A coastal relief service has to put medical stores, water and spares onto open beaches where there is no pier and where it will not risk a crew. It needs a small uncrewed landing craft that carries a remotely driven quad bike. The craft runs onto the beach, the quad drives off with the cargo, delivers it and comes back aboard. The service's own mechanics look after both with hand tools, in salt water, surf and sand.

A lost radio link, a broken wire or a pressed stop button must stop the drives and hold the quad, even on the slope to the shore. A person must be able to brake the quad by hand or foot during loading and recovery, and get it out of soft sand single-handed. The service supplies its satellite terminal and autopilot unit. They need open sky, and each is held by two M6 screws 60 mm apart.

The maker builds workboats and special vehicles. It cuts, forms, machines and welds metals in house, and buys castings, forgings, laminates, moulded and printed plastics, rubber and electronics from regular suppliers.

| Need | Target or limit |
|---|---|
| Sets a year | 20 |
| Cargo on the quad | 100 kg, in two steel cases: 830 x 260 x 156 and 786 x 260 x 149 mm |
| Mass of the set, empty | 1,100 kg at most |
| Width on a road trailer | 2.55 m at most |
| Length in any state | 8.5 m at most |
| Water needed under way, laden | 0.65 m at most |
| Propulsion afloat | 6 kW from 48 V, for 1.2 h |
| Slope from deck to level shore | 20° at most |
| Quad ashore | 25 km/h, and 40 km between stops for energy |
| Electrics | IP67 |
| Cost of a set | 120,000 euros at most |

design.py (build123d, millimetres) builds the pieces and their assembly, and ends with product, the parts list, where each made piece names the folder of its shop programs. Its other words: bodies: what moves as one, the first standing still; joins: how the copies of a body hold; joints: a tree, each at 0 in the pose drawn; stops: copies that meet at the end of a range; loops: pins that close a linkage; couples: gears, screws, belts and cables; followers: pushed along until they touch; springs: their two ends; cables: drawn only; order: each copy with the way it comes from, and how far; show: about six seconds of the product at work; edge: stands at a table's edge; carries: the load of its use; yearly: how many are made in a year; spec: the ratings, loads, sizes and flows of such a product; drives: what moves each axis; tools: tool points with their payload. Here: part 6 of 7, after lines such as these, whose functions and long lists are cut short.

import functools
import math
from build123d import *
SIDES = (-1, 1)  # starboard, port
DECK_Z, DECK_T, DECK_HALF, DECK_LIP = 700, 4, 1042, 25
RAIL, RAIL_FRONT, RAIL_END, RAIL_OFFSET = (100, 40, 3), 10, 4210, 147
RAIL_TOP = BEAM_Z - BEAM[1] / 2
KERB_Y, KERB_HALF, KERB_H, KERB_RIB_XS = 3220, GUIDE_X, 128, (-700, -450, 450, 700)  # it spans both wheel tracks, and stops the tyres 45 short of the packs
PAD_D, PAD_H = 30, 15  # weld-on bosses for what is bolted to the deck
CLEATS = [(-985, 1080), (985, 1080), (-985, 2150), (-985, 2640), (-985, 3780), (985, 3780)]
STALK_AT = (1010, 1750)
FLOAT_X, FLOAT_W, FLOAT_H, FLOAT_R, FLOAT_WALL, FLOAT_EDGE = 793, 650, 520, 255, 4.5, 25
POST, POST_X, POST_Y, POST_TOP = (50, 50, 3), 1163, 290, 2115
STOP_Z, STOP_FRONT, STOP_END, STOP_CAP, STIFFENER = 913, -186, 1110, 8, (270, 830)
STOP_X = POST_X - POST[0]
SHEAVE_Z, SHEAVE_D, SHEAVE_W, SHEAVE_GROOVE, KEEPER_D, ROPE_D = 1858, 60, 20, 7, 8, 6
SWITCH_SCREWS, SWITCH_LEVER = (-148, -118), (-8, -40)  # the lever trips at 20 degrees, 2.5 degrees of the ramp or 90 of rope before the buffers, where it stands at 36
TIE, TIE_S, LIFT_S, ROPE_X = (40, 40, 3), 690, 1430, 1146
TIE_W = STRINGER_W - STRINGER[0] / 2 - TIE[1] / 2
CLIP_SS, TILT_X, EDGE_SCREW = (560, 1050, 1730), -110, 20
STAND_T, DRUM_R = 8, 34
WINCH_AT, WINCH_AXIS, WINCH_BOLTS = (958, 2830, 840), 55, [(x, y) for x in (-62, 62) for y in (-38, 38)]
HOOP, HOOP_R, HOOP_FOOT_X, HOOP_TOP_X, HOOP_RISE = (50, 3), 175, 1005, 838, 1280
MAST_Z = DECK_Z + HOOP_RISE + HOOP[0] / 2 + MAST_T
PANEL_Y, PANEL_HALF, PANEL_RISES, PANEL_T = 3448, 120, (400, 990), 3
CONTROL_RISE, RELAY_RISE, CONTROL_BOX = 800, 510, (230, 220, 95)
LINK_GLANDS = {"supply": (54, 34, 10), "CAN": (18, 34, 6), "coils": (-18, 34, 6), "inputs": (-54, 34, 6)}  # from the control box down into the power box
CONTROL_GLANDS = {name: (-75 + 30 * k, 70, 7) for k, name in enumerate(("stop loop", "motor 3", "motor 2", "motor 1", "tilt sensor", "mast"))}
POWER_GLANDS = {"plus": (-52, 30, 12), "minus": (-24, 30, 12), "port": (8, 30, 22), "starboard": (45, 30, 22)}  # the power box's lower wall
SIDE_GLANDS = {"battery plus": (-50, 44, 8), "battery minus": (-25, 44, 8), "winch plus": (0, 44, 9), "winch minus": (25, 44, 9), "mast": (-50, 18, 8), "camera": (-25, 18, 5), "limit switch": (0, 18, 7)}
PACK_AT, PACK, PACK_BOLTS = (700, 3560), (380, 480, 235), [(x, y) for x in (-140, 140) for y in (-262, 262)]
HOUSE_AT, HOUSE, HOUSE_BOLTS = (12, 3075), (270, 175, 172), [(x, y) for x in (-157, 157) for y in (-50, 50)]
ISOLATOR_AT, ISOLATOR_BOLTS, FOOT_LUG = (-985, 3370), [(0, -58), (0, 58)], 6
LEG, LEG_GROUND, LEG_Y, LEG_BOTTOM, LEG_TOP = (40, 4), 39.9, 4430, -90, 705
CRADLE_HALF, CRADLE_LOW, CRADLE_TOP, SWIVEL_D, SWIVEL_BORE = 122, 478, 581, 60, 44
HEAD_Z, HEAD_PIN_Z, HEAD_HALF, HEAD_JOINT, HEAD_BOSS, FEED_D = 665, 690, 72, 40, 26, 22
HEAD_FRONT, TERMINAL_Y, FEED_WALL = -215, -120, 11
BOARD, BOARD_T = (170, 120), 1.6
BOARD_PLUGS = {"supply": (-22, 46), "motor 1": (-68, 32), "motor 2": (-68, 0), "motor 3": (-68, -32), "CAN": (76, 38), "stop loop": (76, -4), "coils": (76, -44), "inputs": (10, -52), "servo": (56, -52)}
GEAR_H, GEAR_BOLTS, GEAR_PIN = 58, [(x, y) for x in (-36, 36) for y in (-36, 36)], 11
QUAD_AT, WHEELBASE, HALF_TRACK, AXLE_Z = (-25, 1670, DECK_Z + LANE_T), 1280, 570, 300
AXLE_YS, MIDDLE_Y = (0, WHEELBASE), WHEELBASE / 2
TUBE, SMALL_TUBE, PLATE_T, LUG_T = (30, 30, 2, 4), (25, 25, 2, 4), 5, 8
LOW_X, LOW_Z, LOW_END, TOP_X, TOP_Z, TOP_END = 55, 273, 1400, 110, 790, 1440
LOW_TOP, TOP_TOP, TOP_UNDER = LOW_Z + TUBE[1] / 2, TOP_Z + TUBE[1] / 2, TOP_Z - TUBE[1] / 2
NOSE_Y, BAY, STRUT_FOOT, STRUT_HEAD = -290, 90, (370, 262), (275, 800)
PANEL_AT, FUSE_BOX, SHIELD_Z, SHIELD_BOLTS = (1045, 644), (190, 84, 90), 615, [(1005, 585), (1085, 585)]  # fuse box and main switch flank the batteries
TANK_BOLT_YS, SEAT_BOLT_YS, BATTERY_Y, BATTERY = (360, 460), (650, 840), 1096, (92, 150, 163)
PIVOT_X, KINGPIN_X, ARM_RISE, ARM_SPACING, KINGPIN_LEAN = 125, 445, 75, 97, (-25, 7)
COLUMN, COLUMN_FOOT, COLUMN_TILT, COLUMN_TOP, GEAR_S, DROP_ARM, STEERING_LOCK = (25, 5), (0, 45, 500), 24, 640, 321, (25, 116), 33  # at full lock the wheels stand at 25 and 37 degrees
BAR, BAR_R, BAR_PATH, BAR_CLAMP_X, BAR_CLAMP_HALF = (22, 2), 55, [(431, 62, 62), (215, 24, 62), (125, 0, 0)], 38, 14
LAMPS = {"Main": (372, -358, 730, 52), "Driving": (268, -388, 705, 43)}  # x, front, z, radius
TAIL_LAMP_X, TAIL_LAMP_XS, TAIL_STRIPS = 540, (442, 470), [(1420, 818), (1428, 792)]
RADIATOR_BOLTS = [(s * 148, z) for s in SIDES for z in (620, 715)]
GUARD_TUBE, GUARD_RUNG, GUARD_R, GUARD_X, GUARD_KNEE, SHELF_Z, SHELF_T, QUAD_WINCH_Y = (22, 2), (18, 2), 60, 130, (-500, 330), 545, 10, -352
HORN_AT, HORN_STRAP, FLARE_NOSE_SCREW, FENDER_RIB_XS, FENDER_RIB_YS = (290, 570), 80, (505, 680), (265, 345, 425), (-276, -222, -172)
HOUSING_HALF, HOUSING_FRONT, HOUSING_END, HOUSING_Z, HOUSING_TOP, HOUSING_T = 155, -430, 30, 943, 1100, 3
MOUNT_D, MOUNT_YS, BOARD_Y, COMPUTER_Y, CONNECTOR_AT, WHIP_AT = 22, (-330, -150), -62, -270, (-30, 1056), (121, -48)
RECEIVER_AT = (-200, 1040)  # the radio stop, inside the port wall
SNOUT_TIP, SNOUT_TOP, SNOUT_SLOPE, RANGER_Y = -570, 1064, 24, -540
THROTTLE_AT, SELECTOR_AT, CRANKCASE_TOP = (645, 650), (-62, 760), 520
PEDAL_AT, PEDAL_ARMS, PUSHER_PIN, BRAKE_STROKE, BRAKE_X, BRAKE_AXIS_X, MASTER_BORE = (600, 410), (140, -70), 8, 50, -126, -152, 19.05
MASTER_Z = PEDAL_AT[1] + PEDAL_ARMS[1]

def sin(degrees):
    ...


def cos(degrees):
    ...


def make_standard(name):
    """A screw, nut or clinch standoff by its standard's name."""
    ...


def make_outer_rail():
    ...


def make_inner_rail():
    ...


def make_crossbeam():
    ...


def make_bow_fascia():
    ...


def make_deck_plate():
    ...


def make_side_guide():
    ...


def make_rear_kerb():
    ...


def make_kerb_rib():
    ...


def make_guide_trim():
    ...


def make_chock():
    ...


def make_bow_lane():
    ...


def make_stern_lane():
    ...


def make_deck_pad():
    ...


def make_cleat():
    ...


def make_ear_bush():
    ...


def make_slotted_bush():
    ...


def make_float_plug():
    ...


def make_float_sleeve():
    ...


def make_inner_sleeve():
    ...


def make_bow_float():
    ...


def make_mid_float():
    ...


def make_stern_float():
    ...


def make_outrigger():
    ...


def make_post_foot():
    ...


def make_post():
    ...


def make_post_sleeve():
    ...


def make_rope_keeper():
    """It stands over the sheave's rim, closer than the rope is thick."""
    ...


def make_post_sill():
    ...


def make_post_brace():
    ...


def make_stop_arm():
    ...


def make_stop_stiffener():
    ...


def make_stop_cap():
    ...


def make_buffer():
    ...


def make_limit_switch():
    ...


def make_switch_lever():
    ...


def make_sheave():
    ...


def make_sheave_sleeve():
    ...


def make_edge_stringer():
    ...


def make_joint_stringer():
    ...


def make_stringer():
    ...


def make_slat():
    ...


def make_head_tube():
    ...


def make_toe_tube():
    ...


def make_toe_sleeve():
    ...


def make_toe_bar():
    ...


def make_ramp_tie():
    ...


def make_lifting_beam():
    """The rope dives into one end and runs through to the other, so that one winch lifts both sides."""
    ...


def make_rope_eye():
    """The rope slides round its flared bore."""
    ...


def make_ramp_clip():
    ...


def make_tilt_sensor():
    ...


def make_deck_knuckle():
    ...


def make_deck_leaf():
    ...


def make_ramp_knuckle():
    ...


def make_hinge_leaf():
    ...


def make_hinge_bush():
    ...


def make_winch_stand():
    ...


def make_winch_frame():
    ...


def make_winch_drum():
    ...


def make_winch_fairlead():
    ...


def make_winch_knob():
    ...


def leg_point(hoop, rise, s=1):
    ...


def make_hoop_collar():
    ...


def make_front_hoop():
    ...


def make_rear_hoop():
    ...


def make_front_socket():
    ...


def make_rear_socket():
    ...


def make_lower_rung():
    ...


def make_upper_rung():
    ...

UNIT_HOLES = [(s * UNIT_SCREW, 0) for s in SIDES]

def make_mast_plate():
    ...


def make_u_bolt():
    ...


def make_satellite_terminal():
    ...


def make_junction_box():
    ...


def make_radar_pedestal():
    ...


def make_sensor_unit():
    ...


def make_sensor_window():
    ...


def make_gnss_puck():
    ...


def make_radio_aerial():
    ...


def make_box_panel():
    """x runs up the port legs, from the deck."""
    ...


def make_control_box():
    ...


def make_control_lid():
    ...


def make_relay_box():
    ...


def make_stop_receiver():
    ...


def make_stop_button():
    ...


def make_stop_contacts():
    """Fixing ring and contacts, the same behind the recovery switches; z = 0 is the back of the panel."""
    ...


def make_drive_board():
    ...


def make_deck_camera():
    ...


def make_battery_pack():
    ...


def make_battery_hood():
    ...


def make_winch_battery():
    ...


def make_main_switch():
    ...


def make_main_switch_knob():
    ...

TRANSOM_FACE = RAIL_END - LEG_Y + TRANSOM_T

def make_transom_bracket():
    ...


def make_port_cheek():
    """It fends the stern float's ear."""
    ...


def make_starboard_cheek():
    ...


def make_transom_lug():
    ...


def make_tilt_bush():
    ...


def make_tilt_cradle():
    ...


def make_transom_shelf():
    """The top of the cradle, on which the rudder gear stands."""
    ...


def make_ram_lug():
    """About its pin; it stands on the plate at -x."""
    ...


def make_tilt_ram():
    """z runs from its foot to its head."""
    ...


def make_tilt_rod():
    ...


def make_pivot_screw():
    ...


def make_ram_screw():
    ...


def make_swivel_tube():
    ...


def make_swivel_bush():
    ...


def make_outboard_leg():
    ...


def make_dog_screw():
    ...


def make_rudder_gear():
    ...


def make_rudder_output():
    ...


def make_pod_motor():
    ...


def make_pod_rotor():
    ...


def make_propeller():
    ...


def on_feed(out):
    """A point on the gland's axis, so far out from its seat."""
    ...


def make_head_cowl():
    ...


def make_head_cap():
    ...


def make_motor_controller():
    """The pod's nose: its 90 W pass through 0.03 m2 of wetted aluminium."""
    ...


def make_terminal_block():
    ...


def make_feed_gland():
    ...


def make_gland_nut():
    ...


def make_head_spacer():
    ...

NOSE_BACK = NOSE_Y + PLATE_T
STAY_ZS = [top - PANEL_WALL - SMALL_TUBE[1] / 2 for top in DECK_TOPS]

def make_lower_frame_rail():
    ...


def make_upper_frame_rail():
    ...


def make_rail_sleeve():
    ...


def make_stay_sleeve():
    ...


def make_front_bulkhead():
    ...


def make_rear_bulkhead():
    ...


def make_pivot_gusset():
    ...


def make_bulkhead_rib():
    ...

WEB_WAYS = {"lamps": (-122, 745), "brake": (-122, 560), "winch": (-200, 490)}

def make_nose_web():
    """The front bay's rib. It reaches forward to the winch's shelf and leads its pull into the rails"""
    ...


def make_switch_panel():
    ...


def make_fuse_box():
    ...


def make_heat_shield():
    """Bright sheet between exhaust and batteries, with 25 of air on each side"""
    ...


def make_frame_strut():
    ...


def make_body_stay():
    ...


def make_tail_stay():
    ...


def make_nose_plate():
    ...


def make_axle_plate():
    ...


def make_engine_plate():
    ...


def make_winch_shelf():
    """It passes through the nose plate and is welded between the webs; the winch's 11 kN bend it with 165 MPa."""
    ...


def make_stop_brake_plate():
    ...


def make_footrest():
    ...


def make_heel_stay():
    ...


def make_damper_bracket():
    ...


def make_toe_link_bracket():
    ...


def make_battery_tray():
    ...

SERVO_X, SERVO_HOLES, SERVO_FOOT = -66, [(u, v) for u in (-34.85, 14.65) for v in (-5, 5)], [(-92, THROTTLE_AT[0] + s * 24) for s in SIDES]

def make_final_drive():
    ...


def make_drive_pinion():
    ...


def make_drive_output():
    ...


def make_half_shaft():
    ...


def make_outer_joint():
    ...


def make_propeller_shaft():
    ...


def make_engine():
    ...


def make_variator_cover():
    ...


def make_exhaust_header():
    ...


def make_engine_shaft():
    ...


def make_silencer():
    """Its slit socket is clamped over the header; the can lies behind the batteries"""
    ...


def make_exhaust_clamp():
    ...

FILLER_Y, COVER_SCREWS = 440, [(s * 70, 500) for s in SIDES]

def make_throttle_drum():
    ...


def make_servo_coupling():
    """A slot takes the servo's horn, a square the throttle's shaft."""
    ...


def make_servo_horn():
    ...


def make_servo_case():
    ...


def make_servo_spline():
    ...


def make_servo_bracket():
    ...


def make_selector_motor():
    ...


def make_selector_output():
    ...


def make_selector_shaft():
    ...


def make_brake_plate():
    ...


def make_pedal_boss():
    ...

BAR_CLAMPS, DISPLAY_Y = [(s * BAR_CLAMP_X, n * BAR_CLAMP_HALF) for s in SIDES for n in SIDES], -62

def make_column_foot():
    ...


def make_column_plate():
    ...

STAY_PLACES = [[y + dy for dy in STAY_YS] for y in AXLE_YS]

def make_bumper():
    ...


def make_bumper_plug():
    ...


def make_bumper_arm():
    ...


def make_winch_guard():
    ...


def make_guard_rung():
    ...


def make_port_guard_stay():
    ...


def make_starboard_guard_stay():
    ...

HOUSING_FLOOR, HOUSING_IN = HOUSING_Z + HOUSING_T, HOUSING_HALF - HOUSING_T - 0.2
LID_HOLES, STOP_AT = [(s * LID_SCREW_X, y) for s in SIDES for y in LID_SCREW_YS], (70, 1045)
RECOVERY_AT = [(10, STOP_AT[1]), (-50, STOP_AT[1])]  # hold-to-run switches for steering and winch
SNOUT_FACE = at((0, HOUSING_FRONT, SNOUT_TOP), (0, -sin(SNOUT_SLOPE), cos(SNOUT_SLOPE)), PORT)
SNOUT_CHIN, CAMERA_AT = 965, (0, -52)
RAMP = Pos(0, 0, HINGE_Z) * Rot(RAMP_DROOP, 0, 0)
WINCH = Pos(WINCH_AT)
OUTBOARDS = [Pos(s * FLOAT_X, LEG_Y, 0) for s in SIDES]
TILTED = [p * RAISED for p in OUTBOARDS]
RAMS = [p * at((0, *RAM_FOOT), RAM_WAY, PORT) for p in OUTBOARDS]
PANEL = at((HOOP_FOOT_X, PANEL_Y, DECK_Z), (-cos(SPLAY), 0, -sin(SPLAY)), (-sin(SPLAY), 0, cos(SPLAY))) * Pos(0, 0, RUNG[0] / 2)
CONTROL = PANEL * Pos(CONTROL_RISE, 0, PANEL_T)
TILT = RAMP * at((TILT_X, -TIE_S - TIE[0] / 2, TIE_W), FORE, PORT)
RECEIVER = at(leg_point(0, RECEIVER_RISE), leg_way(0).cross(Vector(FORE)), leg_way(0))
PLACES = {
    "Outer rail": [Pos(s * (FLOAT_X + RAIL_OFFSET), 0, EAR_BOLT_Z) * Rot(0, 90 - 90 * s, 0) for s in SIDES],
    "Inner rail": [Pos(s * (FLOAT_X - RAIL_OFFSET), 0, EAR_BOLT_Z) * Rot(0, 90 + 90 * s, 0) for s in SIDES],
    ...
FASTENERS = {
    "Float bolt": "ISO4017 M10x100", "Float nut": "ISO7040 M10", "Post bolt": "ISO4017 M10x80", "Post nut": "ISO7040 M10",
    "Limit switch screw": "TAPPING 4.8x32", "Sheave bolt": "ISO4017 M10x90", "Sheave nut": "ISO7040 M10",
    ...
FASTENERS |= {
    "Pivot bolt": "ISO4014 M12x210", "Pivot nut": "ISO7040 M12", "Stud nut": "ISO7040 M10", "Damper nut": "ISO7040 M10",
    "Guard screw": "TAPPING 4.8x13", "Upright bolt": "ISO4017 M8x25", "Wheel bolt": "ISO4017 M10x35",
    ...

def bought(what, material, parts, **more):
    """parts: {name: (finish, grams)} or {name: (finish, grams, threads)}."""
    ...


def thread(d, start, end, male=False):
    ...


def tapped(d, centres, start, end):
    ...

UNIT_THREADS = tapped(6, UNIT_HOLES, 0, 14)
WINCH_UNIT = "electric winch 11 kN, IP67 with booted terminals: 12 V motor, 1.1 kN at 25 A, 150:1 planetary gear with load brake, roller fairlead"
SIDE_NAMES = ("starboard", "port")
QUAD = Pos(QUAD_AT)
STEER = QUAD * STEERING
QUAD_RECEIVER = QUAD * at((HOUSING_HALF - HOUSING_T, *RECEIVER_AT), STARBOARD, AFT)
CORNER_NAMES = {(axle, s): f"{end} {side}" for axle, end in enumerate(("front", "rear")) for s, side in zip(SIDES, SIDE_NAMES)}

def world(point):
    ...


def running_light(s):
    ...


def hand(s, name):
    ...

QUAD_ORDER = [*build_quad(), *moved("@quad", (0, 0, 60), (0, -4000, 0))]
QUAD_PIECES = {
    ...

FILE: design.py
    **bought("silencer with spark arrester, slit socket for 38 mm pipe", "stainless steel 304", {"Silencer": ("#3a3a3a paint", 4800)}),
    **bought("radiator 270 x 215 with thermostat and 12 V 6 A fan, IP67", "aluminium", {"Radiator": ("black paint", 3600, [t for x, z in RADIATOR_BOLTS for t in thread(6, (x, NOSE_BACK, z), (x, NOSE_BACK + 14, z))])}),
    **bought("fuel tank 8 l with cap, vent and 12 V pump, IP67", "HDPE", {"Fuel tank": ("black plastic", 2400, tapped(6, [(s * TOP_X, y) for s in SIDES for y in TANK_BOLT_YS], TOP_TOP, TOP_TOP + 18) + tapped(6, COVER_SCREWS, 930, 916))}),
    **bought("quad seat, vinyl on a moulded pan", "PP", {"Seat": ("#1f1f23 plastic", 4200, tapped(6, [(s * TOP_X, y) for s in SIDES for y in SEAT_BOLT_YS], TOP_TOP, TOP_TOP + 18))}),
    **bought("sealed lead battery 12 V 18 Ah with 150 A terminal fuse and sealed terminal boots, IP67", "PP", {"Quad battery": ("black plastic", 5500)}),
    **bought("waterproof servo 12 V 2 A, 3.4 N m, IP67, with splined and screwed metal horn", "aluminium", {"Servo case": ("black paint", 66), "Servo spline": ("brass", 2.9), "Servo horn": ("aluminium", 4)}),
    **bought("worm gear motor 12 V 5 A, 15 N m, 10 rpm, with position sensor, IP67", "aluminium", {"Selector motor": ("black paint", 650), "Selector output": ("steel", 40)}),
    **bought("hollow-shaft worm gear motor 12 V 15 A, 120 N m, 5 rpm, with cross hole 8 H7 and absolute encoder, IP67", "aluminium", {"Steering gear": ("black paint", 2400, tapped(8, GEAR_BOLTS, 0, 18)), "Steering output": ("steel", 1000)}),
    **bought("ball-screw linear actuator 12 V 15 A, 1000 N, 120 mm/s free and 90 at full load, stroke 50, with push nose, position sensor and holding brake, IP67", "aluminium", {"Actuator case": ("aluminium", 1200), "Actuator rod": ("stainless steel", 250)}),
    **bought("tandem brake master cylinder 19.05 mm, stroke 30, with reservoir, return spring, IP67 pressure sensor and a hand cylinder's port to each circuit", "aluminium", {
        "Master cylinder": ("aluminium", 420), "Master piston": ("steel", 160)}),
    **bought("U-bolt M6 for 22 mm tube", "steel", {"Handlebar clamp": ("zinc steel", 22, [t for s in SIDES for t in thread(6, (s * BAR_CLAMP_HALF, 0, -27), (s * BAR_CLAMP_HALF, 0, -10), True)])}),
    **bought("handlebar grip 22 x 120", "rubber", {"Grip": ("black rubber", 70)}),

    **bought("handlebar switch housing with brake lever and cylinder, IP67", "aluminium", {hand(s, "lever"): ("black paint", 520, thread(6, (-156 * s, 24, 0), (-156 * s, 11.1, 0))) for s in SIDES}),
    **bought("instrument display 12 V, CAN, IP67", "PC", {"Display": ("#55565c plastic", 380, UNIT_THREADS)}),
    **bought(WINCH_UNIT, "steel", {"Winch hook": ("zinc steel", 300)}),
    **{part: entry for kind, (*_, r) in LAMPS.items() for part, entry in bought(f"round LED headlamp {2 * r} mm, 12 V 15 W, IP67, stud M8", "aluminium", {
        f"{kind} lamp": ("#17181b paint", 7 * r, thread(8, (0, 0, 0), (0, 0, -17), True)), f"{kind} lens": ("#8f989f plastic", r)}).items()},
    **bought("self-adhesive LED strip 104 mm, 12 V 1 W, IP67", "PC", {"LED strip": ("#c4ccd2 plastic", 8)}),
    **bought("sealed tail lamp housing with 12 V lamp holder, IP67", "ABS", {hand(s, "tail lamp"): ("#1f1f23 plastic", 520, [t for x in TAIL_LAMP_XS for y in [STAY_PLACES[1][1] + SMALL_TUBE[0] / 2] for t in thread(6, (s * x, y, STAY_ZS[1]), (s * x, y + 18, STAY_ZS[1]))]) for s in SIDES}),
    **bought("self-adhesive red reflector", "acrylic", {"Tail lens": ("#b8261e plastic", 12)}),
    **bought("self-adhesive amber reflector", "acrylic", {hand(s, "reflector"): ("#e0a030 plastic", 12) for s in SIDES}),
    **bought("fanless computer with GNSS, IMU, mesh radio, CAN and four switch inputs, 12 V 40 W", "aluminium", {"Computer": ("black paint", 1700, UNIT_THREADS)}),
    **bought("sealed selector switch for a 22.3 mm hole, IP67, three positions with spring return to the middle, 2 NO each way", "pa6", {
        "Recovery switch": ("black plastic", 24, thread(22, (0, 0, -13), (0, 0, -0.5), True)), "Recovery contacts": ("grey plastic", 40, thread(22, (0, 0, 0), (0, 0, -12)))}),
    **bought("forward camera IP67, 12 V 2 W, stud M8", "aluminium", {"Nose camera": ("black paint", 150, thread(8, (0, 0, 0), (0, 0, -19), True))}),
    **bought("solid-state lidar IP67, 12 V 8 W", "aluminium", {"Range sensor": ("#cfd0d4 paint", 560, tapped(6, UNIT_HOLES, 0, -14)), "Range window": ("#3d1466 plastic", 8)}),
    **bought("whip aerial 270 mm, stud M8, IP67", "steel", {"Whip aerial": ("black paint", 50, thread(8, (0, 0, 0), (0, 0, -15), True))}),
    **bought("keyed heavy-duty connector, 2 poles of 70 A, 8 of 16 A and 17 of 10 A, with hood and M32 gland, IP67", "aluminium", {"Loom connector": ("aluminium", 420, UNIT_THREADS)}),
    **bought("steel transit case", "steel", {"Lower case": ("#262e18 paint", 11000), "Upper case": ("#2e381b paint", 10000)}),
    **bought("endless ratchet strap 25 mm", "fabric", {"Cargo strap": ("#6f7257 plastic", 280)}),
}


# ---------------------------------------------------------------- ropes, cables and hoses
def cable(d, finish, *way, tied=0):
    """way: points, each run of them after the name of the body that carries it. Corners are rounded, like those of the loom that it is tied into."""
    points, body = [], None
    for item in way:
        if isinstance(item, str):
            body = item
        else:
            points.append((body, Vector(item)))
    through = []
    for (body, a), (next_body, b) in zip(points, points[1:]):
        run, ease = (b - a).normalized(), min(4 * max(d, tied), 0.45 * (b - a).length)
        through += [[body, list(a + run * (ease if through else 0)), list(run)], [next_body, list(b - run * (0 if b is points[-1][1] else ease)), list(run)]]
    return {"d": d, "finish": finish, "through": through}


def on(place, *points):
    return [(place * Pos(p)).position for p in points]


def rope_coil(x, y, half_x, half_y, turns):
    """A mooring line, coiled down on the deck."""
    spots = [(k / 6, 60 * k) for k in range(6 * turns + 1)]
    return {"d": 12, "finish": ROPE, "through": [
        ["craft", [x + (half_x - 9 * (int(n) % 3)) * cos(a), y + half_y * sin(a) + 25 * sin(140 * n), DECK_Z + 8 + 13 * n], [-half_x * sin(a), half_y * cos(a), 2]] for n, a in spots]}


def fall(s):
    """The rope from behind a sheave, over it and down into the lifting beam."""
    x, r = s * (POST_X - POST[0] / 2 - SHEAVE_W / 2 - 0.3), SHEAVE_D / 2 - SHEAVE_GROOVE + ROPE_D / 2
    return ["craft", (x, POST_Y + 0.8 * r, SHEAVE_Z + 1.1 * r), (x, POST_Y - 0.7 * r, SHEAVE_Z + 1.1 * r)], ["ramp", *on(RAMP * Pos(s * ROPE_X, -LIFT_S, TIE_W), (0, 6, 30), (0, 0, 12), (-14 * s, 0, 0))]


def outboard_cables(k, side):
    """The feed, with a bow of slack for tilt and rudder; the pod's two leads and its CAN pair; the rudder gear's cable."""
    leg, x, duct, y = TILTED[k], SIDES[k] * FLOAT_X, DUCT_X + 12 * SIDES[k], PANEL_Y + POWER_GLANDS[side][0]
    across = [(duct, 3660, DUCT_Z), (duct, 3810, FEED_BOW[1])] if k else [(duct, STERN_DUCT_Y, DUCT_Z), (x + 380, STERN_DUCT_Y, DUCT_Z), (x + 200, STERN_DUCT_Y, FEED_BOW[1])]
    return [cable(FEED_D, BLACK_CABLE, "craft", *power_gland(side), (duct, y, 980), (duct, y, DUCT_Z), *across, (x, *FEED_BOW), f"{side} leg", *on(leg, on_feed(130), on_feed(-86))),
            *(cable(d, finish, f"{side} leg", *on(leg, (2 * u, TERMINAL_Y, HEAD_Z + 45), (u, -70, HEAD_Z + 88), (u, v, HEAD_Z + 88), (u, v, LEG_BOTTOM)))
              for d, finish, u, v in ((10, RED_CABLE, -7, -2), (10, BLACK_CABLE, 7, -2), (6, BLACK_CABLE, 0, 8))),
            cable(7, BLACK_CABLE, "craft", *astern(f"motor {k + 1}", x + 160, 8 * k), f"{side} cradle", *on(leg, (235, -130, CRADLE_TOP + 130), (245, 32, CRADLE_TOP + 110), (245, 32, CRADLE_TOP + 30), (175, 32, CRADLE_TOP + 30)))]


def to_ram(k):
    """Over the transom and down to a tilt ram's motor."""
    return [*on(OUTBOARDS[k], (100, TRANSOM_FACE + 18, RAIL_TOP + 10), (90, TRANSOM_FACE + 18, 480)), f"{SIDE_NAMES[k]} tilt ram", *on(RAMS[k], (52, 0, 215), (52, 0, 180))]


def plugged(board, plug):
    """Up out of one of a drive board's plugs."""
    return on(board, *((*BOARD_PLUGS[plug], z) for z in (BOARD_T + 1, 30)))


def gland(name, plug=None):
    """From a plug of the drive board out through one of the control box's glands."""
    (v, z, _), plug = (LINK_GLANDS | CONTROL_GLANDS)[name], plug or name
    return plugged(PLACES["Drive board"][0], plug) + on(CONTROL, (-80, v, 60), (-96, v, z), (-140, v, z))


def past_power_box(name):
    v = CONTROL_GLANDS[name][0]
    return on(PANEL, (CONTROL_RISE - 190, v, 108), (RELAY_RISE - 130, v, 108))


def power_gland(name):
    """Out of the power box."""
    u, z, _ = (POWER_GLANDS | SIDE_GLANDS)[name]
    return on(PLACES["Relay box"][0], *(((-75, u, z), (-160, u, z)) if name in POWER_GLANDS else ((u, -70, z), (u, -135 - u / 3, z))))


def astern(name, x, shift):
    """From the control box down to the deck, aft, and along a rail to the transom."""
    duct, y = DUCT_X + 28, PANEL_Y + CONTROL_GLANDS[name][0]
    return [*gland(name), *past_power_box(name), (duct, y, 980), (duct, y, DUCT_Z + shift), (duct, 3915 + shift, DUCT_Z + shift), (duct, 3915 + shift, RAIL_TOP + 30), (x, 3960 + shift, RAIL_TOP + 6), (x, RAIL_END, RAIL_TOP + 6)]


def forward(shift, end):
    """Down the port leg of the arch and forward along the deck."""
    return [(DUCT_X + 25, 3310 + shift, 960), *((x + shift, y, DUCT_Z) for x, y in ((DUCT_X + 25, 3280), (875, 3000), (865, 2950), (865, 2700), (900, 2600), (900, end)))]


def brake_hose(axle, s, tee):
    y, (_, tee_y, z) = AXLE_YS[axle] - 100, tee
    bow = (s * 170, tee_y, z), (s * 225, tee_y, z + HOSE_BOW), (s * 310, y - 22, z + HOSE_BOW), (s * 310, y - 22, 420)
    return cable(7, BLACK_CABLE, "chassis", *on(QUAD, tee, *bow), f"{CORNER_NAMES[axle, s]} upright", *on(QUAD, (s * (KINGPIN_X - 65), y, AXLE_Z), (s * (KINGPIN_X - 10), y, AXLE_Z)))


def branch(d, *points, finish=None):
    return cable(d, finish or BLACK_CABLE, "chassis", *on(QUAD, *points))


def from_board(d, plug, y, *way):
    """From a plug of the quad's drive board through the loom, which it leaves at y."""
    return cable(d, BLACK_CABLE, "chassis", *plugged(PLACES["Drive board"][1], plug), *on(QUAD, *LOOM_WAY, (LOOM_X, y, LOOM_Z)), *way, tied=LOOM_D)


def over_rail(y, s=-1):
    """From a battery's terminal over the upper frame rail and down beside it."""
    return [(s * x, y, z) for x, z in ((BATTERY[0] / 2, TOP_TOP - 4), (BATTERY[0] / 2, TOP_TOP + 12), (TOP_X + 18, TOP_TOP + 12), (-LOOM_X, TOP_TOP - 6), (-LOOM_X, LOOM_Z))]


def from_fuse_box(d, y, *points, finish=None):
    """From the fuse box into the loom, which it leaves at y."""
    return branch(d, *FUSE_WAY, (LOOM_X, y, LOOM_Z), *points, finish=finish)


def lever_hose(s):
    """From a hand cylinder down the column and along the loom to its circuit of the master cylinder."""
    y, lever = 670 + 8 * s, PLACES[hand(s, "lever")][0]
    return cable(7, BLACK_CABLE, "column", *on(lever, (-195 * s, -45, 25), (-235 * s, -45, 35)), *on(STEER, (95 * s, -80, COLUMN_TOP - 20), (30 * s - 20, -70, COLUMN_TOP - 90)),
                 "chassis", *on(QUAD, (LOOM_X + 14, 180, 930), (LOOM_X, 180, LOOM_Z), (LOOM_X, y, LOOM_Z), (-195, y, 620), (-195, y, MASTER_Z), (BRAKE_AXIS_X - 16, y, MASTER_Z)))


ROPE, BLACK_CABLE, RED_CABLE = "#ddd8cc plastic", "black rubber", "#b5221c plastic"
POLES = ((RED_CABLE, -1, "plus"), (BLACK_CABLE, 1, "minus"))
DUCT_X, DUCT_Z, STERN_DUCT_Y, CROSS_DUCT_Y = 932, DECK_Z + 11, 3870, KERB_Y - 10  # runs on the deck
FEED_BOW, HINGE_LOOP_Z, HOSE_BOW = (3930, 850), 440, 50  # the slack of the outboards' feeds, the tilt sensor's cable and the brake hoses
LOOM_D, LOOM_X, LOOM_Z = 20, -146, 745  # the quad's loom lies under its starboard upper rail
LOOM_WAY = [(-80, CONNECTOR_AT[0], HOUSING_Z + 62), (-110, *CONNECTOR_AT), (-330, *CONNECTOR_AT), (-330, 30, 965), (LOOM_X, 180, 965), (LOOM_X, 180, LOOM_Z)]
NOSE_WAY, POLE_YS = [(-97, 140, 680), (-97, -122, 680)], (BATTERY_Y - 59, BATTERY_Y + 59)
FUSE_X, FUSE_FRONT, FUSE_BACK, FUSE_ZS = -170, PANEL_AT[0] - FUSE_BOX[0] / 2 - 16, PANEL_AT[0] + FUSE_BOX[0] / 2 + 16, (PANEL_AT[1] - 20, PANEL_AT[1] + 16)  # the fuse box's glands
FUSE_WAY = [(FUSE_X, FUSE_FRONT, FUSE_ZS[1]), (FUSE_X, FUSE_FRONT - 40, FUSE_ZS[1]), (LOOM_X, 810, LOOM_Z)]
BRAKE_TEES = ((-97, *WEB_WAYS["brake"]), (-150, 1110, 470))
(PORT_HEAD, PORT_FOOT), (STARBOARD_HEAD, STARBOARD_FOOT) = fall(1), fall(-1)

# Craft, 48 V: two packs in parallel (200 Ah, a 100 A fuse each, 35 mm2) - main switch - main contactor in the power box - a feed to each head (2 x 25 mm2 and a CAN pair) - terminal block
#   - two 25 mm2 leads and the CAN pair down the leg - the controller in the pod's nose (63 A, 100 A peak).
# Craft, 12 V: 60 Ah battery (80 A fuse), charged by the power box's 40 A converter. The power box feeds the winch (reversing contactor, 15 A at work, 40 A breaker, 16 mm2),
#   the mast units (8 A, 15 A fuse, 2.5 mm2 up the starboard leg), the deck camera (1 A fuse) and the drive board (38 A with all bridges at once, 40 A fuse, 6 mm2).
#   Drive board: bridges 1 and 2 - rudder gears (12 A each); bridge 3 - both tilt rams (6 A each); outputs 1 to 3 - coils of the main contactor, winch in and winch out; input 1 - limit switch; inputs 2 and 3 - the rams' senders;
#   CAN - autopilot, heading and pitch sensor, tilt sensor, rudder encoders and, through the power box, both pod controllers. The CAN plug's 12 V feeds only tilt sensor, encoders and stop receiver (0.4 A): with the coils, 1.2 A on the board's 2 A fuse.
#   The stop loop runs from its plug through the button and the radio stop receiver and back; it feeds all contactor coils and the bridges' gate drivers. The limit switch's second contact lies in the winch-in coil's lead.
#   As a second stop the board's program drops that coil 1.5 degrees before the buffers, from the tilt sensor less the deck's pitch.
#   The winch's load brake, the worms and the rams' valves hold without power.
# Quad, 12 V: two 18 Ah batteries in parallel - 150 A terminal fuse - main switch - fuse box (25 mm2), which the engine's 30 A alternator feeds too. Every load starts there:
#   starter (100 A for seconds, 25 mm2); winch (reversing contactor, 55 A, 16 mm2); drive board (38 A, 40 A fuse, 6 mm2, on the connector's 70 A poles); computer with camera, lidar and aerial (4.2 A, 7.5 A fuse, two 16 A poles);
#   ignition and fuel pump (run relay, 10 A fuse); stop brake (run relay and a CAN relay in series, 3 A, 5 A fuse); fan (6 A, 10 A fuse); lamps (6 A, 7.5 A fuse), horns and starter solenoid (5 A fuses), each on a CAN relay.
#   Drive board: bridge 1 - steering gear (15 A); bridge 2 - brake actuator (15 A); bridge 3 - selector (5 A), on six 16 A poles; servo plug - throttle (2 A, on its own 3 A fuse);
#   outputs 1 to 3 - run relay, winch in and winch out; inputs - position and pressure sensors; CAN - computer, fuse box, steering encoder, display and, through the fuse box, the gearbox's speed sensor: 16 of the 10 A poles.
#   The stop button and the radio stop receiver lie in series in the stop loop. A stop, a broken wire or a lost supply drops bridges, winch and run relay: engine and fuel pump stop, and the stop brake's springs apply it.
#   A recovery switch bridges the receiver's first contact while it is held, never the stop button, and tells the computer which way to steer or wind. Before the winch pulls, the computer backs off the brake actuator and takes the gearbox out of park. The receiver's second contact lies in the run relay's coil lead, so engine and stop brake get no power from it.
# Sockets of both drive boards: supply XT60 male; motors 1 to 3 XT90, XT60 and XT30 female, so that no lead fits another's socket; JST XH with 2 ways for the stop loop, 3 for the servo, 4 for CAN, 5 for the inputs and 6 for the coils (two empty); programming JST PH with 4
CABLES = [
    cable(ROPE_D, ROPE, "winch drum", *on(WINCH, (0, -20, WINCH_AXIS + 20)), "craft", *on(WINCH, (0, -64, WINCH_AXIS - 4)), *PORT_HEAD, *PORT_FOOT,
          "ramp", *reversed(STARBOARD_FOOT[1:]), "craft", *reversed(STARBOARD_HEAD[1:]), (CLEATS[3][0], CLEATS[3][1] - 60, DECK_Z + 50)),
    rope_coil(-935, 1370, 72, 170, 6), rope_coil(-915, 610, 105, 120, 4), rope_coil(-935, 2400, 68, 120, 5),
    *(cable(12, finish, "craft", *((s * (PACK_AT[0] - PACK[0] / 2), y, DECK_Z + PAD_H + 10) for s in SIDES)) for finish, y in ((RED_CABLE, 3400), (BLACK_CABLE, 3430))),
    cable(12, RED_CABLE, "craft", (-PACK_AT[0] - PACK[0] / 2, 3390, DECK_Z + PAD_H + 10), (ISOLATOR_AT[0] + 35, 3390, DECK_Z + PAD_H + 10)),
    cable(12, RED_CABLE, "craft", (ISOLATOR_AT[0] + 35, 3350, 755), (-922, 3350, 755), (-922, CROSS_DUCT_Y, DUCT_Z), (DUCT_X, CROSS_DUCT_Y, DUCT_Z), (DUCT_X, 3396, 800), (DUCT_X, 3396, 980), *reversed(power_gland("plus"))),
    cable(12, BLACK_CABLE, "craft", (PACK_AT[0] + PACK[0] / 2, 3424, DECK_Z + PAD_H + 10), (DUCT_X, 3424, DECK_Z + PAD_H + 10), (DUCT_X, 3424, 980), *reversed(power_gland("minus"))),
    *(cable(8, finish, "craft", (HOUSE_AT[0] + HOUSE[0] / 2, HOUSE_AT[1] + 20 * n, 860), (230, HOUSE_AT[1] + 20 * n, 860), (260, CROSS_DUCT_Y - 26 + 5 * n, DUCT_Z), (880, CROSS_DUCT_Y - 26 + 5 * n, DUCT_Z),
            *reversed(power_gland(f"battery {pole}"))) for finish, n, pole in POLES),
    *(cable(9, finish, "craft", *power_gland(f"winch {pole}"), leg_point(0, 400) + (-36, 8 * n, 0), leg_point(0, 160) + (-38, 8 * n, 0),
            *on(WINCH, (-150, 90 + 14 * n, 150), (-180, 14 * n, 150), (-180, 14 * n, WINCH_AXIS + 52))) for finish, n, pole in POLES),
    *(cable(d, BLACK_CABLE, "craft", *gland(plug), *on(PLACES["Relay box"][0], (75, v, z))) for plug, (v, z, d) in LINK_GLANDS.items()),
    cable(4, BLACK_CABLE, "craft", *plugged(PLACES["Drive board"][0], "stop loop"), *on(CONTROL, (40, 0, 62), (10, 0, 62))),
    cable(4, BLACK_CABLE, "craft", *on(CONTROL, (-10, 0, 62), (-40, 0, 62), (-80, CONTROL_GLANDS["stop loop"][0], 60))),  # from the button on into the receiver's cable
    cable(7, BLACK_CABLE, "craft", *gland("stop loop"), *on(PANEL, (CONTROL_RISE - 185, -100, 60), (CONTROL_RISE - 215, -160, 0)), *on(RECEIVER, (0, -70, HOOP[0] / 2 + 17), (0, -36, HOOP[0] / 2 + 17))),
    cable(7, BLACK_CABLE, "craft", *gland("mast", "CAN"), *on(PANEL, (CONTROL_RISE - 175, 100, 60), (CONTROL_RISE - 150, 135, 40), (CONTROL_RISE + 260, 135, 20)),
          (740, 3620, MAST_Z - 85), (230, 3560, MAST_Z - 60), (230, 3560, MAST_Z + 45), (35, 3600, MAST_Z + 45)),
    cable(8, BLACK_CABLE, "craft", *power_gland("mast"), (895, CROSS_DUCT_Y - 11, DUCT_Z), (-940, CROSS_DUCT_Y - 11, DUCT_Z), *(leg_point(0, rise, -1) + (34, 0, 0) for rise in (90, 1190)),
          (-700, 3380, MAST_Z - 62), (-200, 3560, MAST_Z - 60), (-200, 3560, MAST_Z + 45), (-115, 3580, MAST_Z + 45)),
    cable(6, BLACK_CABLE, "craft", (35, 3570, MAST_Z + 20), (200, 3505, MAST_Z + 20), (325, 3505, MAST_Z + 20)),
    cable(6, BLACK_CABLE, "craft", (-115, 3600, MAST_Z + 15), (-300, 3560, MAST_Z + 15), (-365, 3540, MAST_Z + 15)),
    cable(6, BLACK_CABLE, "craft", (0, 3530, MAST_Z + 40), (0, 3506, MAST_Z + 40)),
    cable(7, BLACK_CABLE, "craft", *power_gland("limit switch"), *forward(-4, 420), (1080, 380, 760), (STOP_X - 20, 200, STOP_Z - 45), (STOP_X, -10, STOP_Z - 36), (STOP_X, SWITCH_SCREWS[1] + 14, STOP_Z - 36)),
    cable(7, BLACK_CABLE, "craft", *gland("tilt sensor", "CAN"), *past_power_box("tilt sensor"), *forward(3, 420), (1060, 380, DUCT_Z), (1060, 330, 560), (1000, -30, 590), (TILT_X, -30, 590),
          (TILT_X, -30, HINGE_LOOP_Z), (TILT_X, -130, HINGE_LOOP_Z), "ramp", *on(RAMP, (TILT_X, -260, TIE_W - 30), (TILT_X, -TIE_S + 60, TIE_W - 80)), *on(TILT, (0, -80, 25), (0, -18, 25))),
    cable(5, BLACK_CABLE, "craft", *power_gland("camera"), *forward(9, STALK_AT[1]), *on(Pos(*STALK_AT, DECK_Z), (-30, 0, 14), (-7, 0, 22))),
    *(run for k, side in enumerate(SIDE_NAMES) for run in outboard_cables(k, side)),
    cable(7, BLACK_CABLE, "craft", *astern("motor 3", FLOAT_X + 140, 16), *to_ram(1)),
    cable(7, BLACK_CABLE, "craft", *((s * FLOAT_X + 140, y, RAIL_TOP + 6) for s, y in ((1, 3985), (1, 3905), (-1, 3905), (-1, RAIL_END))), *to_ram(0)),  # from a moulded branch in the port ram's cable

    branch(LOOM_D, (*LOOM_WAY[0][:2], HOUSING_Z + 14), *LOOM_WAY, *reversed(FUSE_WAY)),
    *(cable(6, finish, "chassis", *plugged(PLACES["Drive board"][1], "supply"), *on(QUAD, *LOOM_WAY, *reversed(FUSE_WAY)), tied=LOOM_D) for finish, _, _ in POLES),
    *(cable(5, BLACK_CABLE, "chassis", *plugged(PLACES["Drive board"][1], plug), *on(QUAD, *LOOM_WAY, *reversed(FUSE_WAY)), tied=LOOM_D) for plug in ("coils", "CAN")),
    cable(7, BLACK_CABLE, "chassis", *on(QUAD, (-30, COMPUTER_Y + 70, HOUSING_FLOOR + 38), (-30, COMPUTER_Y + 130, HOUSING_FLOOR + 38), *LOOM_WAY, *reversed(FUSE_WAY)), tied=LOOM_D),  # the computer's supply
    branch(10, *over_rail(POLE_YS[0], 1), (155, 965, 700), (155, 965, PANEL_AT[1] + 15), (155, PANEL_AT[0] - 35, PANEL_AT[1] + 15), finish=RED_CABLE),  # plus to the main switch
    branch(10, *((x, y, FUSE_ZS[0]) for x, y in ((155, PANEL_AT[0] - 35), (155, 930))), (100, 900, 720), (-100, 900, 720), (FUSE_X + 30, 890, FUSE_ZS[0]), (FUSE_X, FUSE_FRONT, FUSE_ZS[0]), finish=RED_CABLE),  # and on to the fuse box
    branch(10, *over_rail(POLE_YS[1]), (FUSE_X, FUSE_BACK + 45, 710), (FUSE_X, FUSE_BACK + 45, FUSE_ZS[0]), (FUSE_X, FUSE_BACK, FUSE_ZS[0])),  # minus to the fuse box
    *(branch(8, *((s * (BATTERY[0] / 2 - 8), y, TOP_TOP - 11) for s in SIDES), finish=finish) for finish, y in zip((RED_CABLE, BLACK_CABLE), POLE_YS)),
    from_board(8, "motor 1", 325, *on(QUAD, (32, 328, LOOM_Z + 12)), *on(STEER, (32, 130, GEAR_S + 30))),
    from_board(7, "motor 2", 780, *on(QUAD, (BRAKE_AXIS_X - 36, 780, 640), (BRAKE_AXIS_X - 36, 780, 570))),
    from_board(6, "motor 3", 715, *on(QUAD, (-104, 715, 680), (-104, 715, 585), (-62, 745, 585), (-62, 745, CRANKCASE_TOP + 40))),
    from_board(4, "servo", THROTTLE_AT[0], *on(QUAD, (-125, THROTTLE_AT[0], 640), (SERVO_X - 26.7, THROTTLE_AT[0], 640))),
    from_board(4, "inputs", 690, *on(QUAD, (-190, 695, 620), (-190, 695, MASTER_Z), (BRAKE_AXIS_X - 16, 695, MASTER_Z))),  # brake pressure
    from_fuse_box(5, 440, (LOOM_X, 440, 520), (-100, 452, 520)),  # ignition and starter solenoid
    from_fuse_box(10, 452, (LOOM_X, 452, 500), (-100, 452, 500), finish=RED_CABLE),  # starter and alternator
    branch(10, *over_rail(POLE_YS[1]), (LOOM_X, 890, LOOM_Z), (-100, 880, 580), (-95, 815, 560), (-95, 815, CRANKCASE_TOP)),  # the engine's earth lead
    branch(6, *FUSE_WAY[:2], (-130, 905, 480), (-55, 905, 480)),  # stop brake
    branch(5, *FUSE_WAY[:2], (FUSE_X, 870, 440), (FUSE_X, 825, 440), (-110, 825, 440)),  # speed sensor
    from_fuse_box(5, 400, (-65, 400, LOOM_Z + 10)),  # fuel pump
    from_fuse_box(7, 200, *NOSE_WAY, (-42, -190, 664)),  # fan
    *(from_fuse_box(7, 200, *NOSE_WAY, *((x, *WEB_WAYS["lamps"]) for x in (-60, s * 170)), (s * 318, -220, 752), (s * 318, NOSE_Y - 10, 752), (s * 340, NOSE_Y - 20, 745)) for s in SIDES),  # headlamps
    *(branch(4, (s * 300, -208, 751), (s * HORN_AT[0], -250, HORN_AT[1]), (s * HORN_AT[0], NOSE_BACK + 2, HORN_AT[1])) for s in SIDES),  # horns, out of the headlamps' cables
    *(cable(3, BLACK_CABLE, "chassis", *on(QUAD, (s * 337, NOSE_Y - 23, 717), (s * 335, NOSE_Y - 25, 690)), *on(running_light(s), (0, 0, -20), (0, 0, 0))) for s in SIDES),
    *(from_fuse_box(9, 200, *NOSE_WAY, (-70, -135 + 6 * n, 500), *((x, WEB_WAYS["winch"][0], WEB_WAYS["winch"][1] + 6 * n) for x in (60, 180)),
                    (180, -270, 408 + 5 * n), (180, QUAD_WINCH_Y + 14 * n, 408 + 5 * n), (180, QUAD_WINCH_Y + 14 * n, 438), finish=finish) for finish, n, _ in POLES),
    cable(5, "zinc steel", "quad winch", world((0, QUAD_WINCH_Y - DRUM_R, SHELF_Z - WINCH_AXIS)), "chassis", world((0, QUAD_WINCH_Y - 74, SHELF_Z - WINCH_AXIS))),  # the winch's rope, wound in to the hook
    *(branch(5, (FUSE_X, FUSE_BACK, FUSE_ZS[1]), (FUSE_X, 1176, FUSE_ZS[1]), (FUSE_X, 1176, 830), (s * 300, 1176, 850), (s * 370, y, z), (s * 420, y, z), (s * TAIL_LAMP_X, y, z)) for s in SIDES for y, z in TAIL_STRIPS),
    cable(6, BLACK_CABLE, "chassis", *plugged(PLACES["Drive board"][1], "CAN"), *on(QUAD, *LOOM_WAY[:-1], (LOOM_X, 245, 1000)),
          "column", *on(STEER, (-70, -70, COLUMN_TOP - 90), (-60, DISPLAY_Y - 24, COLUMN_TOP - 30), (-60, DISPLAY_Y - 24, COLUMN_TOP + 6)), tied=LOOM_D),
    cable(6, BLACK_CABLE, "chassis", *plugged(PLACES["Drive board"][1], "CAN"), *on(QUAD, (60, COMPUTER_Y + 110, HOUSING_FLOOR + 38), (60, COMPUTER_Y + 70, HOUSING_FLOOR + 38))),
    branch(6, (0, COMPUTER_Y - 70, HOUSING_FLOOR + 40), (0, -500, SNOUT_CHIN + 30), (0, RANGER_Y, SNOUT_CHIN + 20), (0, RANGER_Y, SNOUT_CHIN - 3)),
    branch(5, (30, COMPUTER_Y - 70, HOUSING_FLOOR + 45), (20, -455, 1005), *on(SNOUT_FACE, (*CAMERA_AT, -30), (*CAMERA_AT, -16))),
    *(branch(4, start, (s * (WHIP_AT[0] - 12), -115, 1030), (s * WHIP_AT[0], WHIP_AT[1], 1060), (s * WHIP_AT[0], WHIP_AT[1], HOUSING_TOP - 12))
      for s, start in zip(SIDES, ((-60, COMPUTER_Y + 70, HOUSING_FLOOR + 40), (130, RECEIVER_AT[0] + 62, RECEIVER_AT[1])))),  # aerials of computer and radio stop
    cable(4, BLACK_CABLE, "chassis", *plugged(PLACES["Drive board"][1], "stop loop"), *on(QUAD, (STOP_AT[0], -55, STOP_AT[1]), (STOP_AT[0], HOUSING_END - 47, STOP_AT[1]))),
    cable(4, BLACK_CABLE, "chassis", *on(QUAD, (STOP_AT[0], HOUSING_END - 47, STOP_AT[1] + 6), (STOP_AT[0], -180, STOP_AT[1] + 6)), *on(QUAD_RECEIVER, (20, -10, 30))),  # on to the radio stop
    *(cable(4, BLACK_CABLE, "chassis", *plugged(PLACES["Drive board"][1], plug), *on(QUAD_RECEIVER, (x, 20, 55), (x, 20, 30))) for plug, x in (("stop loop", 20), ("CAN", 45), ("coils", -5))),  # the loop's return, the receiver's supply, and the run relay's coil lead
    *(branch(4, (x, HOUSING_END - 47, z - 5), (x, -100, z - 5), (x, COMPUTER_Y + 120, HOUSING_FLOOR + 45), (x, COMPUTER_Y + 70, HOUSING_FLOOR + 38)) for x, z in RECOVERY_AT),  # recovery switches to the computer
    *(cable(4, BLACK_CABLE, "chassis", *on(QUAD, (x, HOUSING_END - 47, z + 6), (x, -100, z + 15)), *on(QUAD_RECEIVER, (n, 10, 55), (n, 10, 30))) for (x, z), n in zip(RECOVERY_AT, (-30, -45))),  # and across the radio stop
    branch(10, (-25, 530, 750), (-25, 690, 745), (0, 690, THROTTLE_AT[1] + 25)),  # fuel hose
    *(branch(20, (s * 100, NOSE_BACK + 40, 578), (s * 100, -190, 578), (s * 45, -150, 600), (s * 45, 380, 600), (s * 45, 452, 600)) for s in SIDES),  # coolant hoses
    branch(7, (BRAKE_AXIS_X, 780, MASTER_Z), (BRAKE_AXIS_X, 850, MASTER_Z), BRAKE_TEES[1]),  # rear circuit
    branch(7, (BRAKE_AXIS_X - 16, 745, MASTER_Z), (-210, 745, MASTER_Z), (-210, 300, MASTER_Z + 15), (-97, 200, BRAKE_TEES[0][2]), BRAKE_TEES[0]),  # front circuit
    *(brake_hose(axle, s, tee) for axle, tee in enumerate(BRAKE_TEES) for s in SIDES),
    *(lever_hose(s) for s in SIDES),
]


def placed(piece, name):
    return [place * piece for place in PLACES[name]]


if __name__ == "__main__":
    assembly = Compound(children=[
        *placed(make_outer_rail(), "Outer rail"),  # Outer rail
        *placed(make_inner_rail(), "Inner rail"),  # Inner rail
        *placed(make_crossbeam(), "Crossbeam"),  # Crossbeam
        *placed(make_bow_fascia(), "Bow fascia"),  # Bow fascia
        *placed(make_deck_plate(), "Deck plate"),  # Deck plate
        *placed(make_side_guide(), "Side guide"),  # Side guide
        *placed(make_guide_trim(), "Guide trim"),  # Guide trim
        *placed(make_rear_kerb(), "Rear kerb"),  # Rear kerb
        *placed(make_kerb_rib(), "Kerb rib"),  # Kerb rib
        *placed(make_chock(), "Chock"),  # Chock
        *placed(make_bow_lane(), "Bow lane"),  # Bow lane
        *placed(make_stern_lane(), "Stern lane"),  # Stern lane
        *placed(make_deck_pad(), "Deck pad"),  # Deck pad
        *placed(make_cleat(), "Cleat"),  # Cleat
        *placed(make_bow_float(), "Bow float"),  # Bow float
        *placed(make_mid_float(), "Mid float"),  # Mid float
        *placed(make_stern_float(), "Stern float"),  # Stern float
        *placed(make_ear_bush(), "Ear bush"),  # Ear bush
        *placed(make_slotted_bush(), "Slotted bush"),  # Slotted bush
        *placed(make_float_plug(), "Float plug"),  # Float plug
        *placed(make_inner_sleeve(), "Inner sleeve"),  # Inner sleeve
        *placed(make_standard(FASTENERS["Inner bolt"]), "Inner bolt"),  # Inner bolt
        *placed(make_float_sleeve(), "Float sleeve"),  # Float sleeve
        *placed(make_standard(FASTENERS["Float bolt"]), "Float bolt"),  # Float bolt
        *placed(make_standard(FASTENERS["Float nut"]), "Float nut"),  # Float nut
        *placed(make_outrigger(), "Outrigger"),  # Outrigger

        *placed(make_post_foot(), "Post foot"),  # Post foot
        *placed(make_standard(FASTENERS["Post bolt"]), "Post bolt"),  # Post bolt
        *placed(make_standard(FASTENERS["Post nut"]), "Post nut"),  # Post nut
        *placed(make_post(), "Post"),  # Post
        *placed(make_post_sleeve(), "Post sleeve"),  # Post sleeve
        *placed(make_rope_keeper(), "Rope keeper"),  # Rope keeper
        *placed(make_post_sill(), "Post sill"),  # Post sill
        *placed(make_post_brace(), "Post brace"),  # Post brace
        *placed(make_stop_arm(), "Stop arm"),  # Stop arm
        *placed(make_stop_stiffener(), "Stop stiffener"),  # Stop stiffener
        *placed(make_stop_cap(), "Stop cap"),  # Stop cap
        *placed(make_buffer(), "Buffer"),  # Buffer
        *placed(make_limit_switch(), "Limit switch"),  # Limit switch
        *placed(make_switch_lever(), "Switch lever"),  # Switch lever
        *placed(make_standard(FASTENERS["Limit switch screw"]), "Limit switch screw"),  # Limit switch screw
        *placed(make_sheave(), "Sheave"),  # Sheave
        *placed(make_sheave_sleeve(), "Sheave sleeve"),  # Sheave sleeve
        *placed(make_standard(FASTENERS["Sheave bolt"]), "Sheave bolt"),  # Sheave bolt
        *placed(make_standard(FASTENERS["Sheave nut"]), "Sheave nut"),  # Sheave nut
        *placed(make_edge_stringer(), "Edge stringer"),  # Edge stringer
        *placed(make_joint_stringer(), "Joint stringer"),  # Joint stringer
        *placed(make_stringer(), "Stringer"),  # Stringer
        *placed(make_slat(), "Slat"),  # Slat
        *placed(make_standard(FASTENERS["Slat screw"]), "Slat screw"),  # Slat screw
        *placed(make_head_tube(), "Head tube"),  # Head tube
        *placed(make_toe_tube(), "Toe tube"),  # Toe tube
        *placed(make_toe_sleeve(), "Toe sleeve"),  # Toe sleeve
        *placed(make_toe_bar(), "Toe bar"),  # Toe bar
        *placed(make_standard(FASTENERS["Toe bolt"]), "Toe bolt"),  # Toe bolt
        *placed(make_standard(FASTENERS["Toe nut"]), "Toe nut"),  # Toe nut
        *placed(make_ramp_tie(), "Ramp tie"),  # Ramp tie
        *placed(make_lifting_beam(), "Lifting beam"),  # Lifting beam
        *placed(make_rope_eye(), "Rope eye"),  # Rope eye
        *placed(make_ramp_clip(), "Ramp clip"),  # Ramp clip
        *placed(make_tilt_sensor(), "Tilt sensor"),  # Tilt sensor
        *placed(make_standard(FASTENERS["Tilt sensor screw"]), "Tilt sensor screw"),  # Tilt sensor screw
        *placed(make_deck_leaf(), "Deck leaf"),  # Deck leaf
        *placed(make_deck_knuckle(), "Deck knuckle"),  # Deck knuckle
        *placed(make_ramp_knuckle(), "Ramp knuckle"),  # Ramp knuckle
        *placed(make_hinge_leaf(), "Hinge leaf"),  # Hinge leaf
        *placed(make_hinge_bush(), "Hinge bush"),  # Hinge bush
        *placed(make_standard(FASTENERS["Hinge bolt"]), "Hinge bolt"),  # Hinge bolt
        *placed(make_standard(FASTENERS["Hinge nut"]), "Hinge nut"),  # Hinge nut
        *placed(make_winch_stand(), "Winch stand"),  # Winch stand
        *placed(make_winch_frame(), "Winch frame"),  # Winch frame
        *placed(make_winch_drum(), "Winch drum"),  # Winch drum
        *placed(make_winch_fairlead(), "Winch fairlead"),  # Winch fairlead
        *placed(make_winch_knob(), "Winch knob"),  # Winch knob
        *placed(make_standard(FASTENERS["Winch bolt"]), "Winch bolt"),  # Winch bolt
        *placed(make_front_hoop(), "Front hoop"),  # Front hoop
        *placed(make_rear_hoop(), "Rear hoop"),  # Rear hoop
        *placed(make_hoop_collar(), "Hoop collar"),  # Hoop collar
        *placed(make_standard(FASTENERS["Socket bolt"]), "Socket bolt"),  # Socket bolt
        *placed(make_standard(FASTENERS["Socket nut"]), "Socket nut"),  # Socket nut
        *placed(make_front_socket(), "Front socket"),  # Front socket
        *placed(make_rear_socket(), "Rear socket"),  # Rear socket
        *placed(make_lower_rung(), "Lower rung"),  # Lower rung
        *placed(make_upper_rung(), "Upper rung"),  # Upper rung
        *placed(make_mast_plate(), "Mast plate"),  # Mast plate
        *placed(make_u_bolt(), "U-bolt"),  # U-bolt
        *placed(make_standard(FASTENERS["U-bolt nut"]), "U-bolt nut"),  # U-bolt nut
        *placed(make_satellite_terminal(), "Satellite terminal"),  # Satellite terminal
        *placed(make_junction_box(), "Junction box"),  # Junction box
        *placed(make_radar_pedestal(), "Radar pedestal"),  # Radar pedestal
        *placed(make_sensor_unit(), "Sensor unit"),  # Sensor unit
        *placed(make_sensor_window(), "Sensor window"),  # Sensor window
        *placed(make_gnss_puck(), "GNSS puck"),  # GNSS puck
        *placed(make_radio_aerial(), "Radio aerial"),  # Radio aerial
        *placed(make_standard(FASTENERS["Mast screw"]), "Mast screw"),  # Mast screw
        *placed(make_box_panel(), "Box panel"),  # Box panel
        *placed(make_control_box(), "Control box"),  # Control box
        *placed(make_control_lid(), "Control lid"),  # Control lid
        *placed(make_standard(FASTENERS["Control lid screw"]), "Control lid screw"),  # Control lid screw
        *placed(make_relay_box(), "Relay box"),  # Relay box
        *placed(make_standard(FASTENERS["Box screw"]), "Box screw"),  # Box screw
        *placed(make_stop_receiver(), "Stop receiver"),  # Stop receiver
        *placed(make_stop_button(), "Stop button"),  # Stop button
        *placed(make_stop_contacts(), "Stop contacts"),  # Stop contacts
        *placed(make_drive_board(), "Drive board"),  # Drive board
        *placed(make_standard(FASTENERS["Board screw"]), "Board screw"),  # Board screw
        *placed(make_deck_camera(), "Deck camera"),  # Deck camera
        *placed(make_battery_pack(), "Battery pack"),  # Battery pack
        *placed(make_battery_hood(), "Battery hood"),  # Battery hood
        *placed(make_winch_battery(), "Winch battery"),  # Winch battery
        *placed(make_main_switch(), "Main switch"),  # Main switch
        *placed(make_main_switch_knob(), "Main switch knob"),  # Main switch knob
        *placed(make_standard(FASTENERS["Deck bolt"]), "Deck bolt"),  # Deck bolt
        *placed(make_transom_bracket(), "Transom bracket"),  # Transom bracket
        *placed(make_port_cheek(), "Port cheek"),  # Port cheek
        *placed(make_starboard_cheek(), "Starboard cheek"),  # Starboard cheek
        *placed(make_transom_lug(), "Transom lug"),  # Transom lug
        *placed(make_tilt_bush(), "Tilt bush"),  # Tilt bush
        *placed(make_tilt_cradle(), "Tilt cradle"),  # Tilt cradle
        *placed(make_pivot_screw(), "Pivot screw"),  # Pivot screw
        *placed(make_ram_lug(), "Ram lug"),  # Ram lug
        *placed(make_tilt_ram(), "Tilt ram"),  # Tilt ram
        *placed(make_tilt_rod(), "Tilt rod"),  # Tilt rod
        *placed(make_ram_screw(), "Ram screw"),  # Ram screw
        *placed(make_dog_screw(), "Dog screw"),  # Dog screw
        *placed(make_terminal_block(), "Terminal block"),  # Terminal block
        *placed(make_feed_gland(), "Feed gland"),  # Feed gland
        *placed(make_gland_nut(), "Gland nut"),  # Gland nut
        *placed(make_head_spacer(), "Head spacer"),  # Head spacer
        *placed(make_standard(FASTENERS["Cheek screw"]), "Cheek screw"),  # Cheek screw
        *placed(make_standard(FASTENERS["Tilt nut"]), "Tilt nut"),  # Tilt nut
        *placed(make_standard(FASTENERS["Ram nut"]), "Ram nut"),  # Ram nut
        *placed(make_standard(FASTENERS["Terminal screw"]), "Terminal screw"),  # Terminal screw
        *placed(make_transom_shelf(), "Transom shelf"),  # Transom shelf
        *placed(make_swivel_tube(), "Swivel tube"),  # Swivel tube
        *placed(make_swivel_bush(), "Swivel bush"),  # Swivel bush
        *placed(make_outboard_leg(), "Outboard leg"),  # Outboard leg
        *placed(make_rudder_gear(), "Rudder gear"),  # Rudder gear
        *placed(make_rudder_output(), "Rudder output"),  # Rudder output
        *placed(make_standard(FASTENERS["Rudder gear bolt"]), "Rudder gear bolt"),  # Rudder gear bolt
        *placed(make_standard(FASTENERS["Leg bolt"]), "Leg bolt"),  # Leg bolt
        *placed(make_pod_motor(), "Pod motor"),  # Pod motor
        *placed(make_pod_rotor(), "Pod rotor"),  # Pod rotor
        *placed(make_propeller(), "Propeller"),  # Propeller
        *placed(make_standard(FASTENERS["Propeller nut"]), "Propeller nut"),  # Propeller nut
        *placed(make_head_cowl(), "Head cowl"),  # Head cowl
        *placed(make_head_cap(), "Head cap"),  # Head cap
        *placed(make_standard(FASTENERS["Head screw"]), "Head screw"),  # Head screw
        *placed(make_motor_controller(), "Motor controller"),  # Motor controller
        *placed(make_lower_frame_rail(), "Lower frame rail"),  # Lower frame rail
        *placed(make_upper_frame_rail(), "Upper frame rail"),  # Upper frame rail
        *placed(make_front_bulkhead(), "Front bulkhead"),  # Front bulkhead
        *placed(make_rear_bulkhead(), "Rear bulkhead"),  # Rear bulkhead
        *placed(make_body_stay(), "Body stay"),  # Body stay
        *placed(make_tail_stay(), "Tail stay"),  # Tail stay
        *placed(make_rail_sleeve(), "Rail sleeve"),  # Rail sleeve
        *placed(make_stay_sleeve(), "Stay sleeve"),  # Stay sleeve
        *placed(make_frame_strut(), "Frame strut"),  # Frame strut
        *placed(make_axle_plate(), "Axle plate"),  # Axle plate
        *placed(make_engine_plate(), "Engine plate"),  # Engine plate
        *placed(make_nose_plate(), "Nose plate"),  # Nose plate
        *placed(make_brake_plate(), "Brake plate"),  # Brake plate
        *placed(make_winch_shelf(), "Winch shelf"),  # Winch shelf
        *placed(make_pivot_gusset(), "Pivot gusset"),  # Pivot gusset
        *placed(make_bulkhead_rib(), "Bulkhead rib"),  # Bulkhead rib
        *placed(make_nose_web(), "Nose web"),  # Nose web
        *placed(make_switch_panel(), "Switch panel"),  # Switch panel
        *placed(make_stop_brake_plate(), "Stop brake plate"),  # Stop brake plate
        *placed(make_heel_stay(), "Heel stay"),  # Heel stay
        *placed(make_port_guard_stay(), "Port guard stay"),  # Port guard stay
        *placed(make_starboard_guard_stay(), "Starboard guard stay"),  # Starboard guard stay
        *placed(make_heat_shield(), "Heat shield"),  # Heat shield
        *placed(make_fuse_box(), "Fuse box"),  # Fuse box
        *placed(make_standard(FASTENERS["Shield nut"]), "Shield nut"),  # Shield nut
        *placed(make_standard(FASTENERS["Switch bolt"]), "Switch bolt"),  # Switch bolt
        *placed(make_standard(FASTENERS["Shelf bolt"]), "Shelf bolt"),  # Shelf bolt
        *placed(make_column_foot(), "Column foot"),  # Column foot
        *placed(make_column_plate(), "Column plate"),  # Column plate
        *placed(make_toe_link_bracket(), "Toe link bracket"),  # Toe link bracket
        *placed(make_pedal_boss(), "Pedal boss"),  # Pedal boss
        *placed(make_damper_bracket(), "Damper bracket"),  # Damper bracket
        *placed(make_footrest(), "Footrest"),  # Footrest
        *placed(make_battery_tray(), "Battery tray"),  # Battery tray
        *placed(make_bumper(), "Bumper"),  # Bumper
        *placed(make_bumper_plug(), "Bumper plug"),  # Bumper plug
        *placed(make_bumper_arm(), "Bumper arm"),  # Bumper arm
        *placed(make_winch_guard(), "Winch guard"),  # Winch guard
        *placed(make_guard_rung(), "Guard rung"),  # Guard rung
        *placed(make_final_drive(), "Final drive"),  # Final drive
        *placed(make_drive_output(), "Drive output"),  # Drive output
        *placed(make_drive_pinion(), "Drive pinion"),  # Drive pinion
        *placed(make_half_shaft(), "Half-shaft"),  # Half-shaft
        *placed(make_outer_joint(), "Outer joint"),  # Outer joint
        *placed(make_standard(FASTENERS["Mounting bolt"]), "Mounting bolt"),  # Mounting bolt
        *placed(make_engine(), "Engine"),  # Engine
        *placed(make_engine_shaft(), "Engine shaft"),  # Engine shaft
        *placed(make_variator_cover(), "Variator cover"),  # Variator cover
        *placed(make_exhaust_header(), "Exhaust header"),  # Exhaust header
        *placed(make_throttle_drum(), "Throttle drum"),  # Throttle drum
        *placed(make_selector_shaft(), "Selector shaft"),  # Selector shaft
        *placed(make_servo_coupling(), "Servo coupling"),  # Servo coupling
        *placed(make_servo_bracket(), "Servo bracket"),  # Servo bracket
        *placed(make_servo_case(), "Servo case"),  # Servo case
        *placed(make_servo_spline(), "Servo spline"),  # Servo spline
        *placed(make_servo_horn(), "Servo horn"),  # Servo horn
        *placed(make_selector_motor(), "Selector motor"),  # Selector motor
        *placed(make_selector_output(), "Selector output"),  # Selector output
        *placed(make_standard(FASTENERS["Bracket bolt"]), "Bracket bolt"),  # Bracket bolt
        *placed(make_standard(FASTENERS["Servo screw"]), "Servo screw"),  # Servo screw
        *placed(make_propeller_shaft(), "Propeller shaft"),  # Propeller shaft
        *placed(make_standard(FASTENERS["Flange bolt"]), "Flange bolt"),  # Flange bolt
        *placed(make_silencer(), "Silencer"),  # Silencer
        *placed(make_exhaust_clamp(), "Exhaust clamp"),  # Exhaust clamp
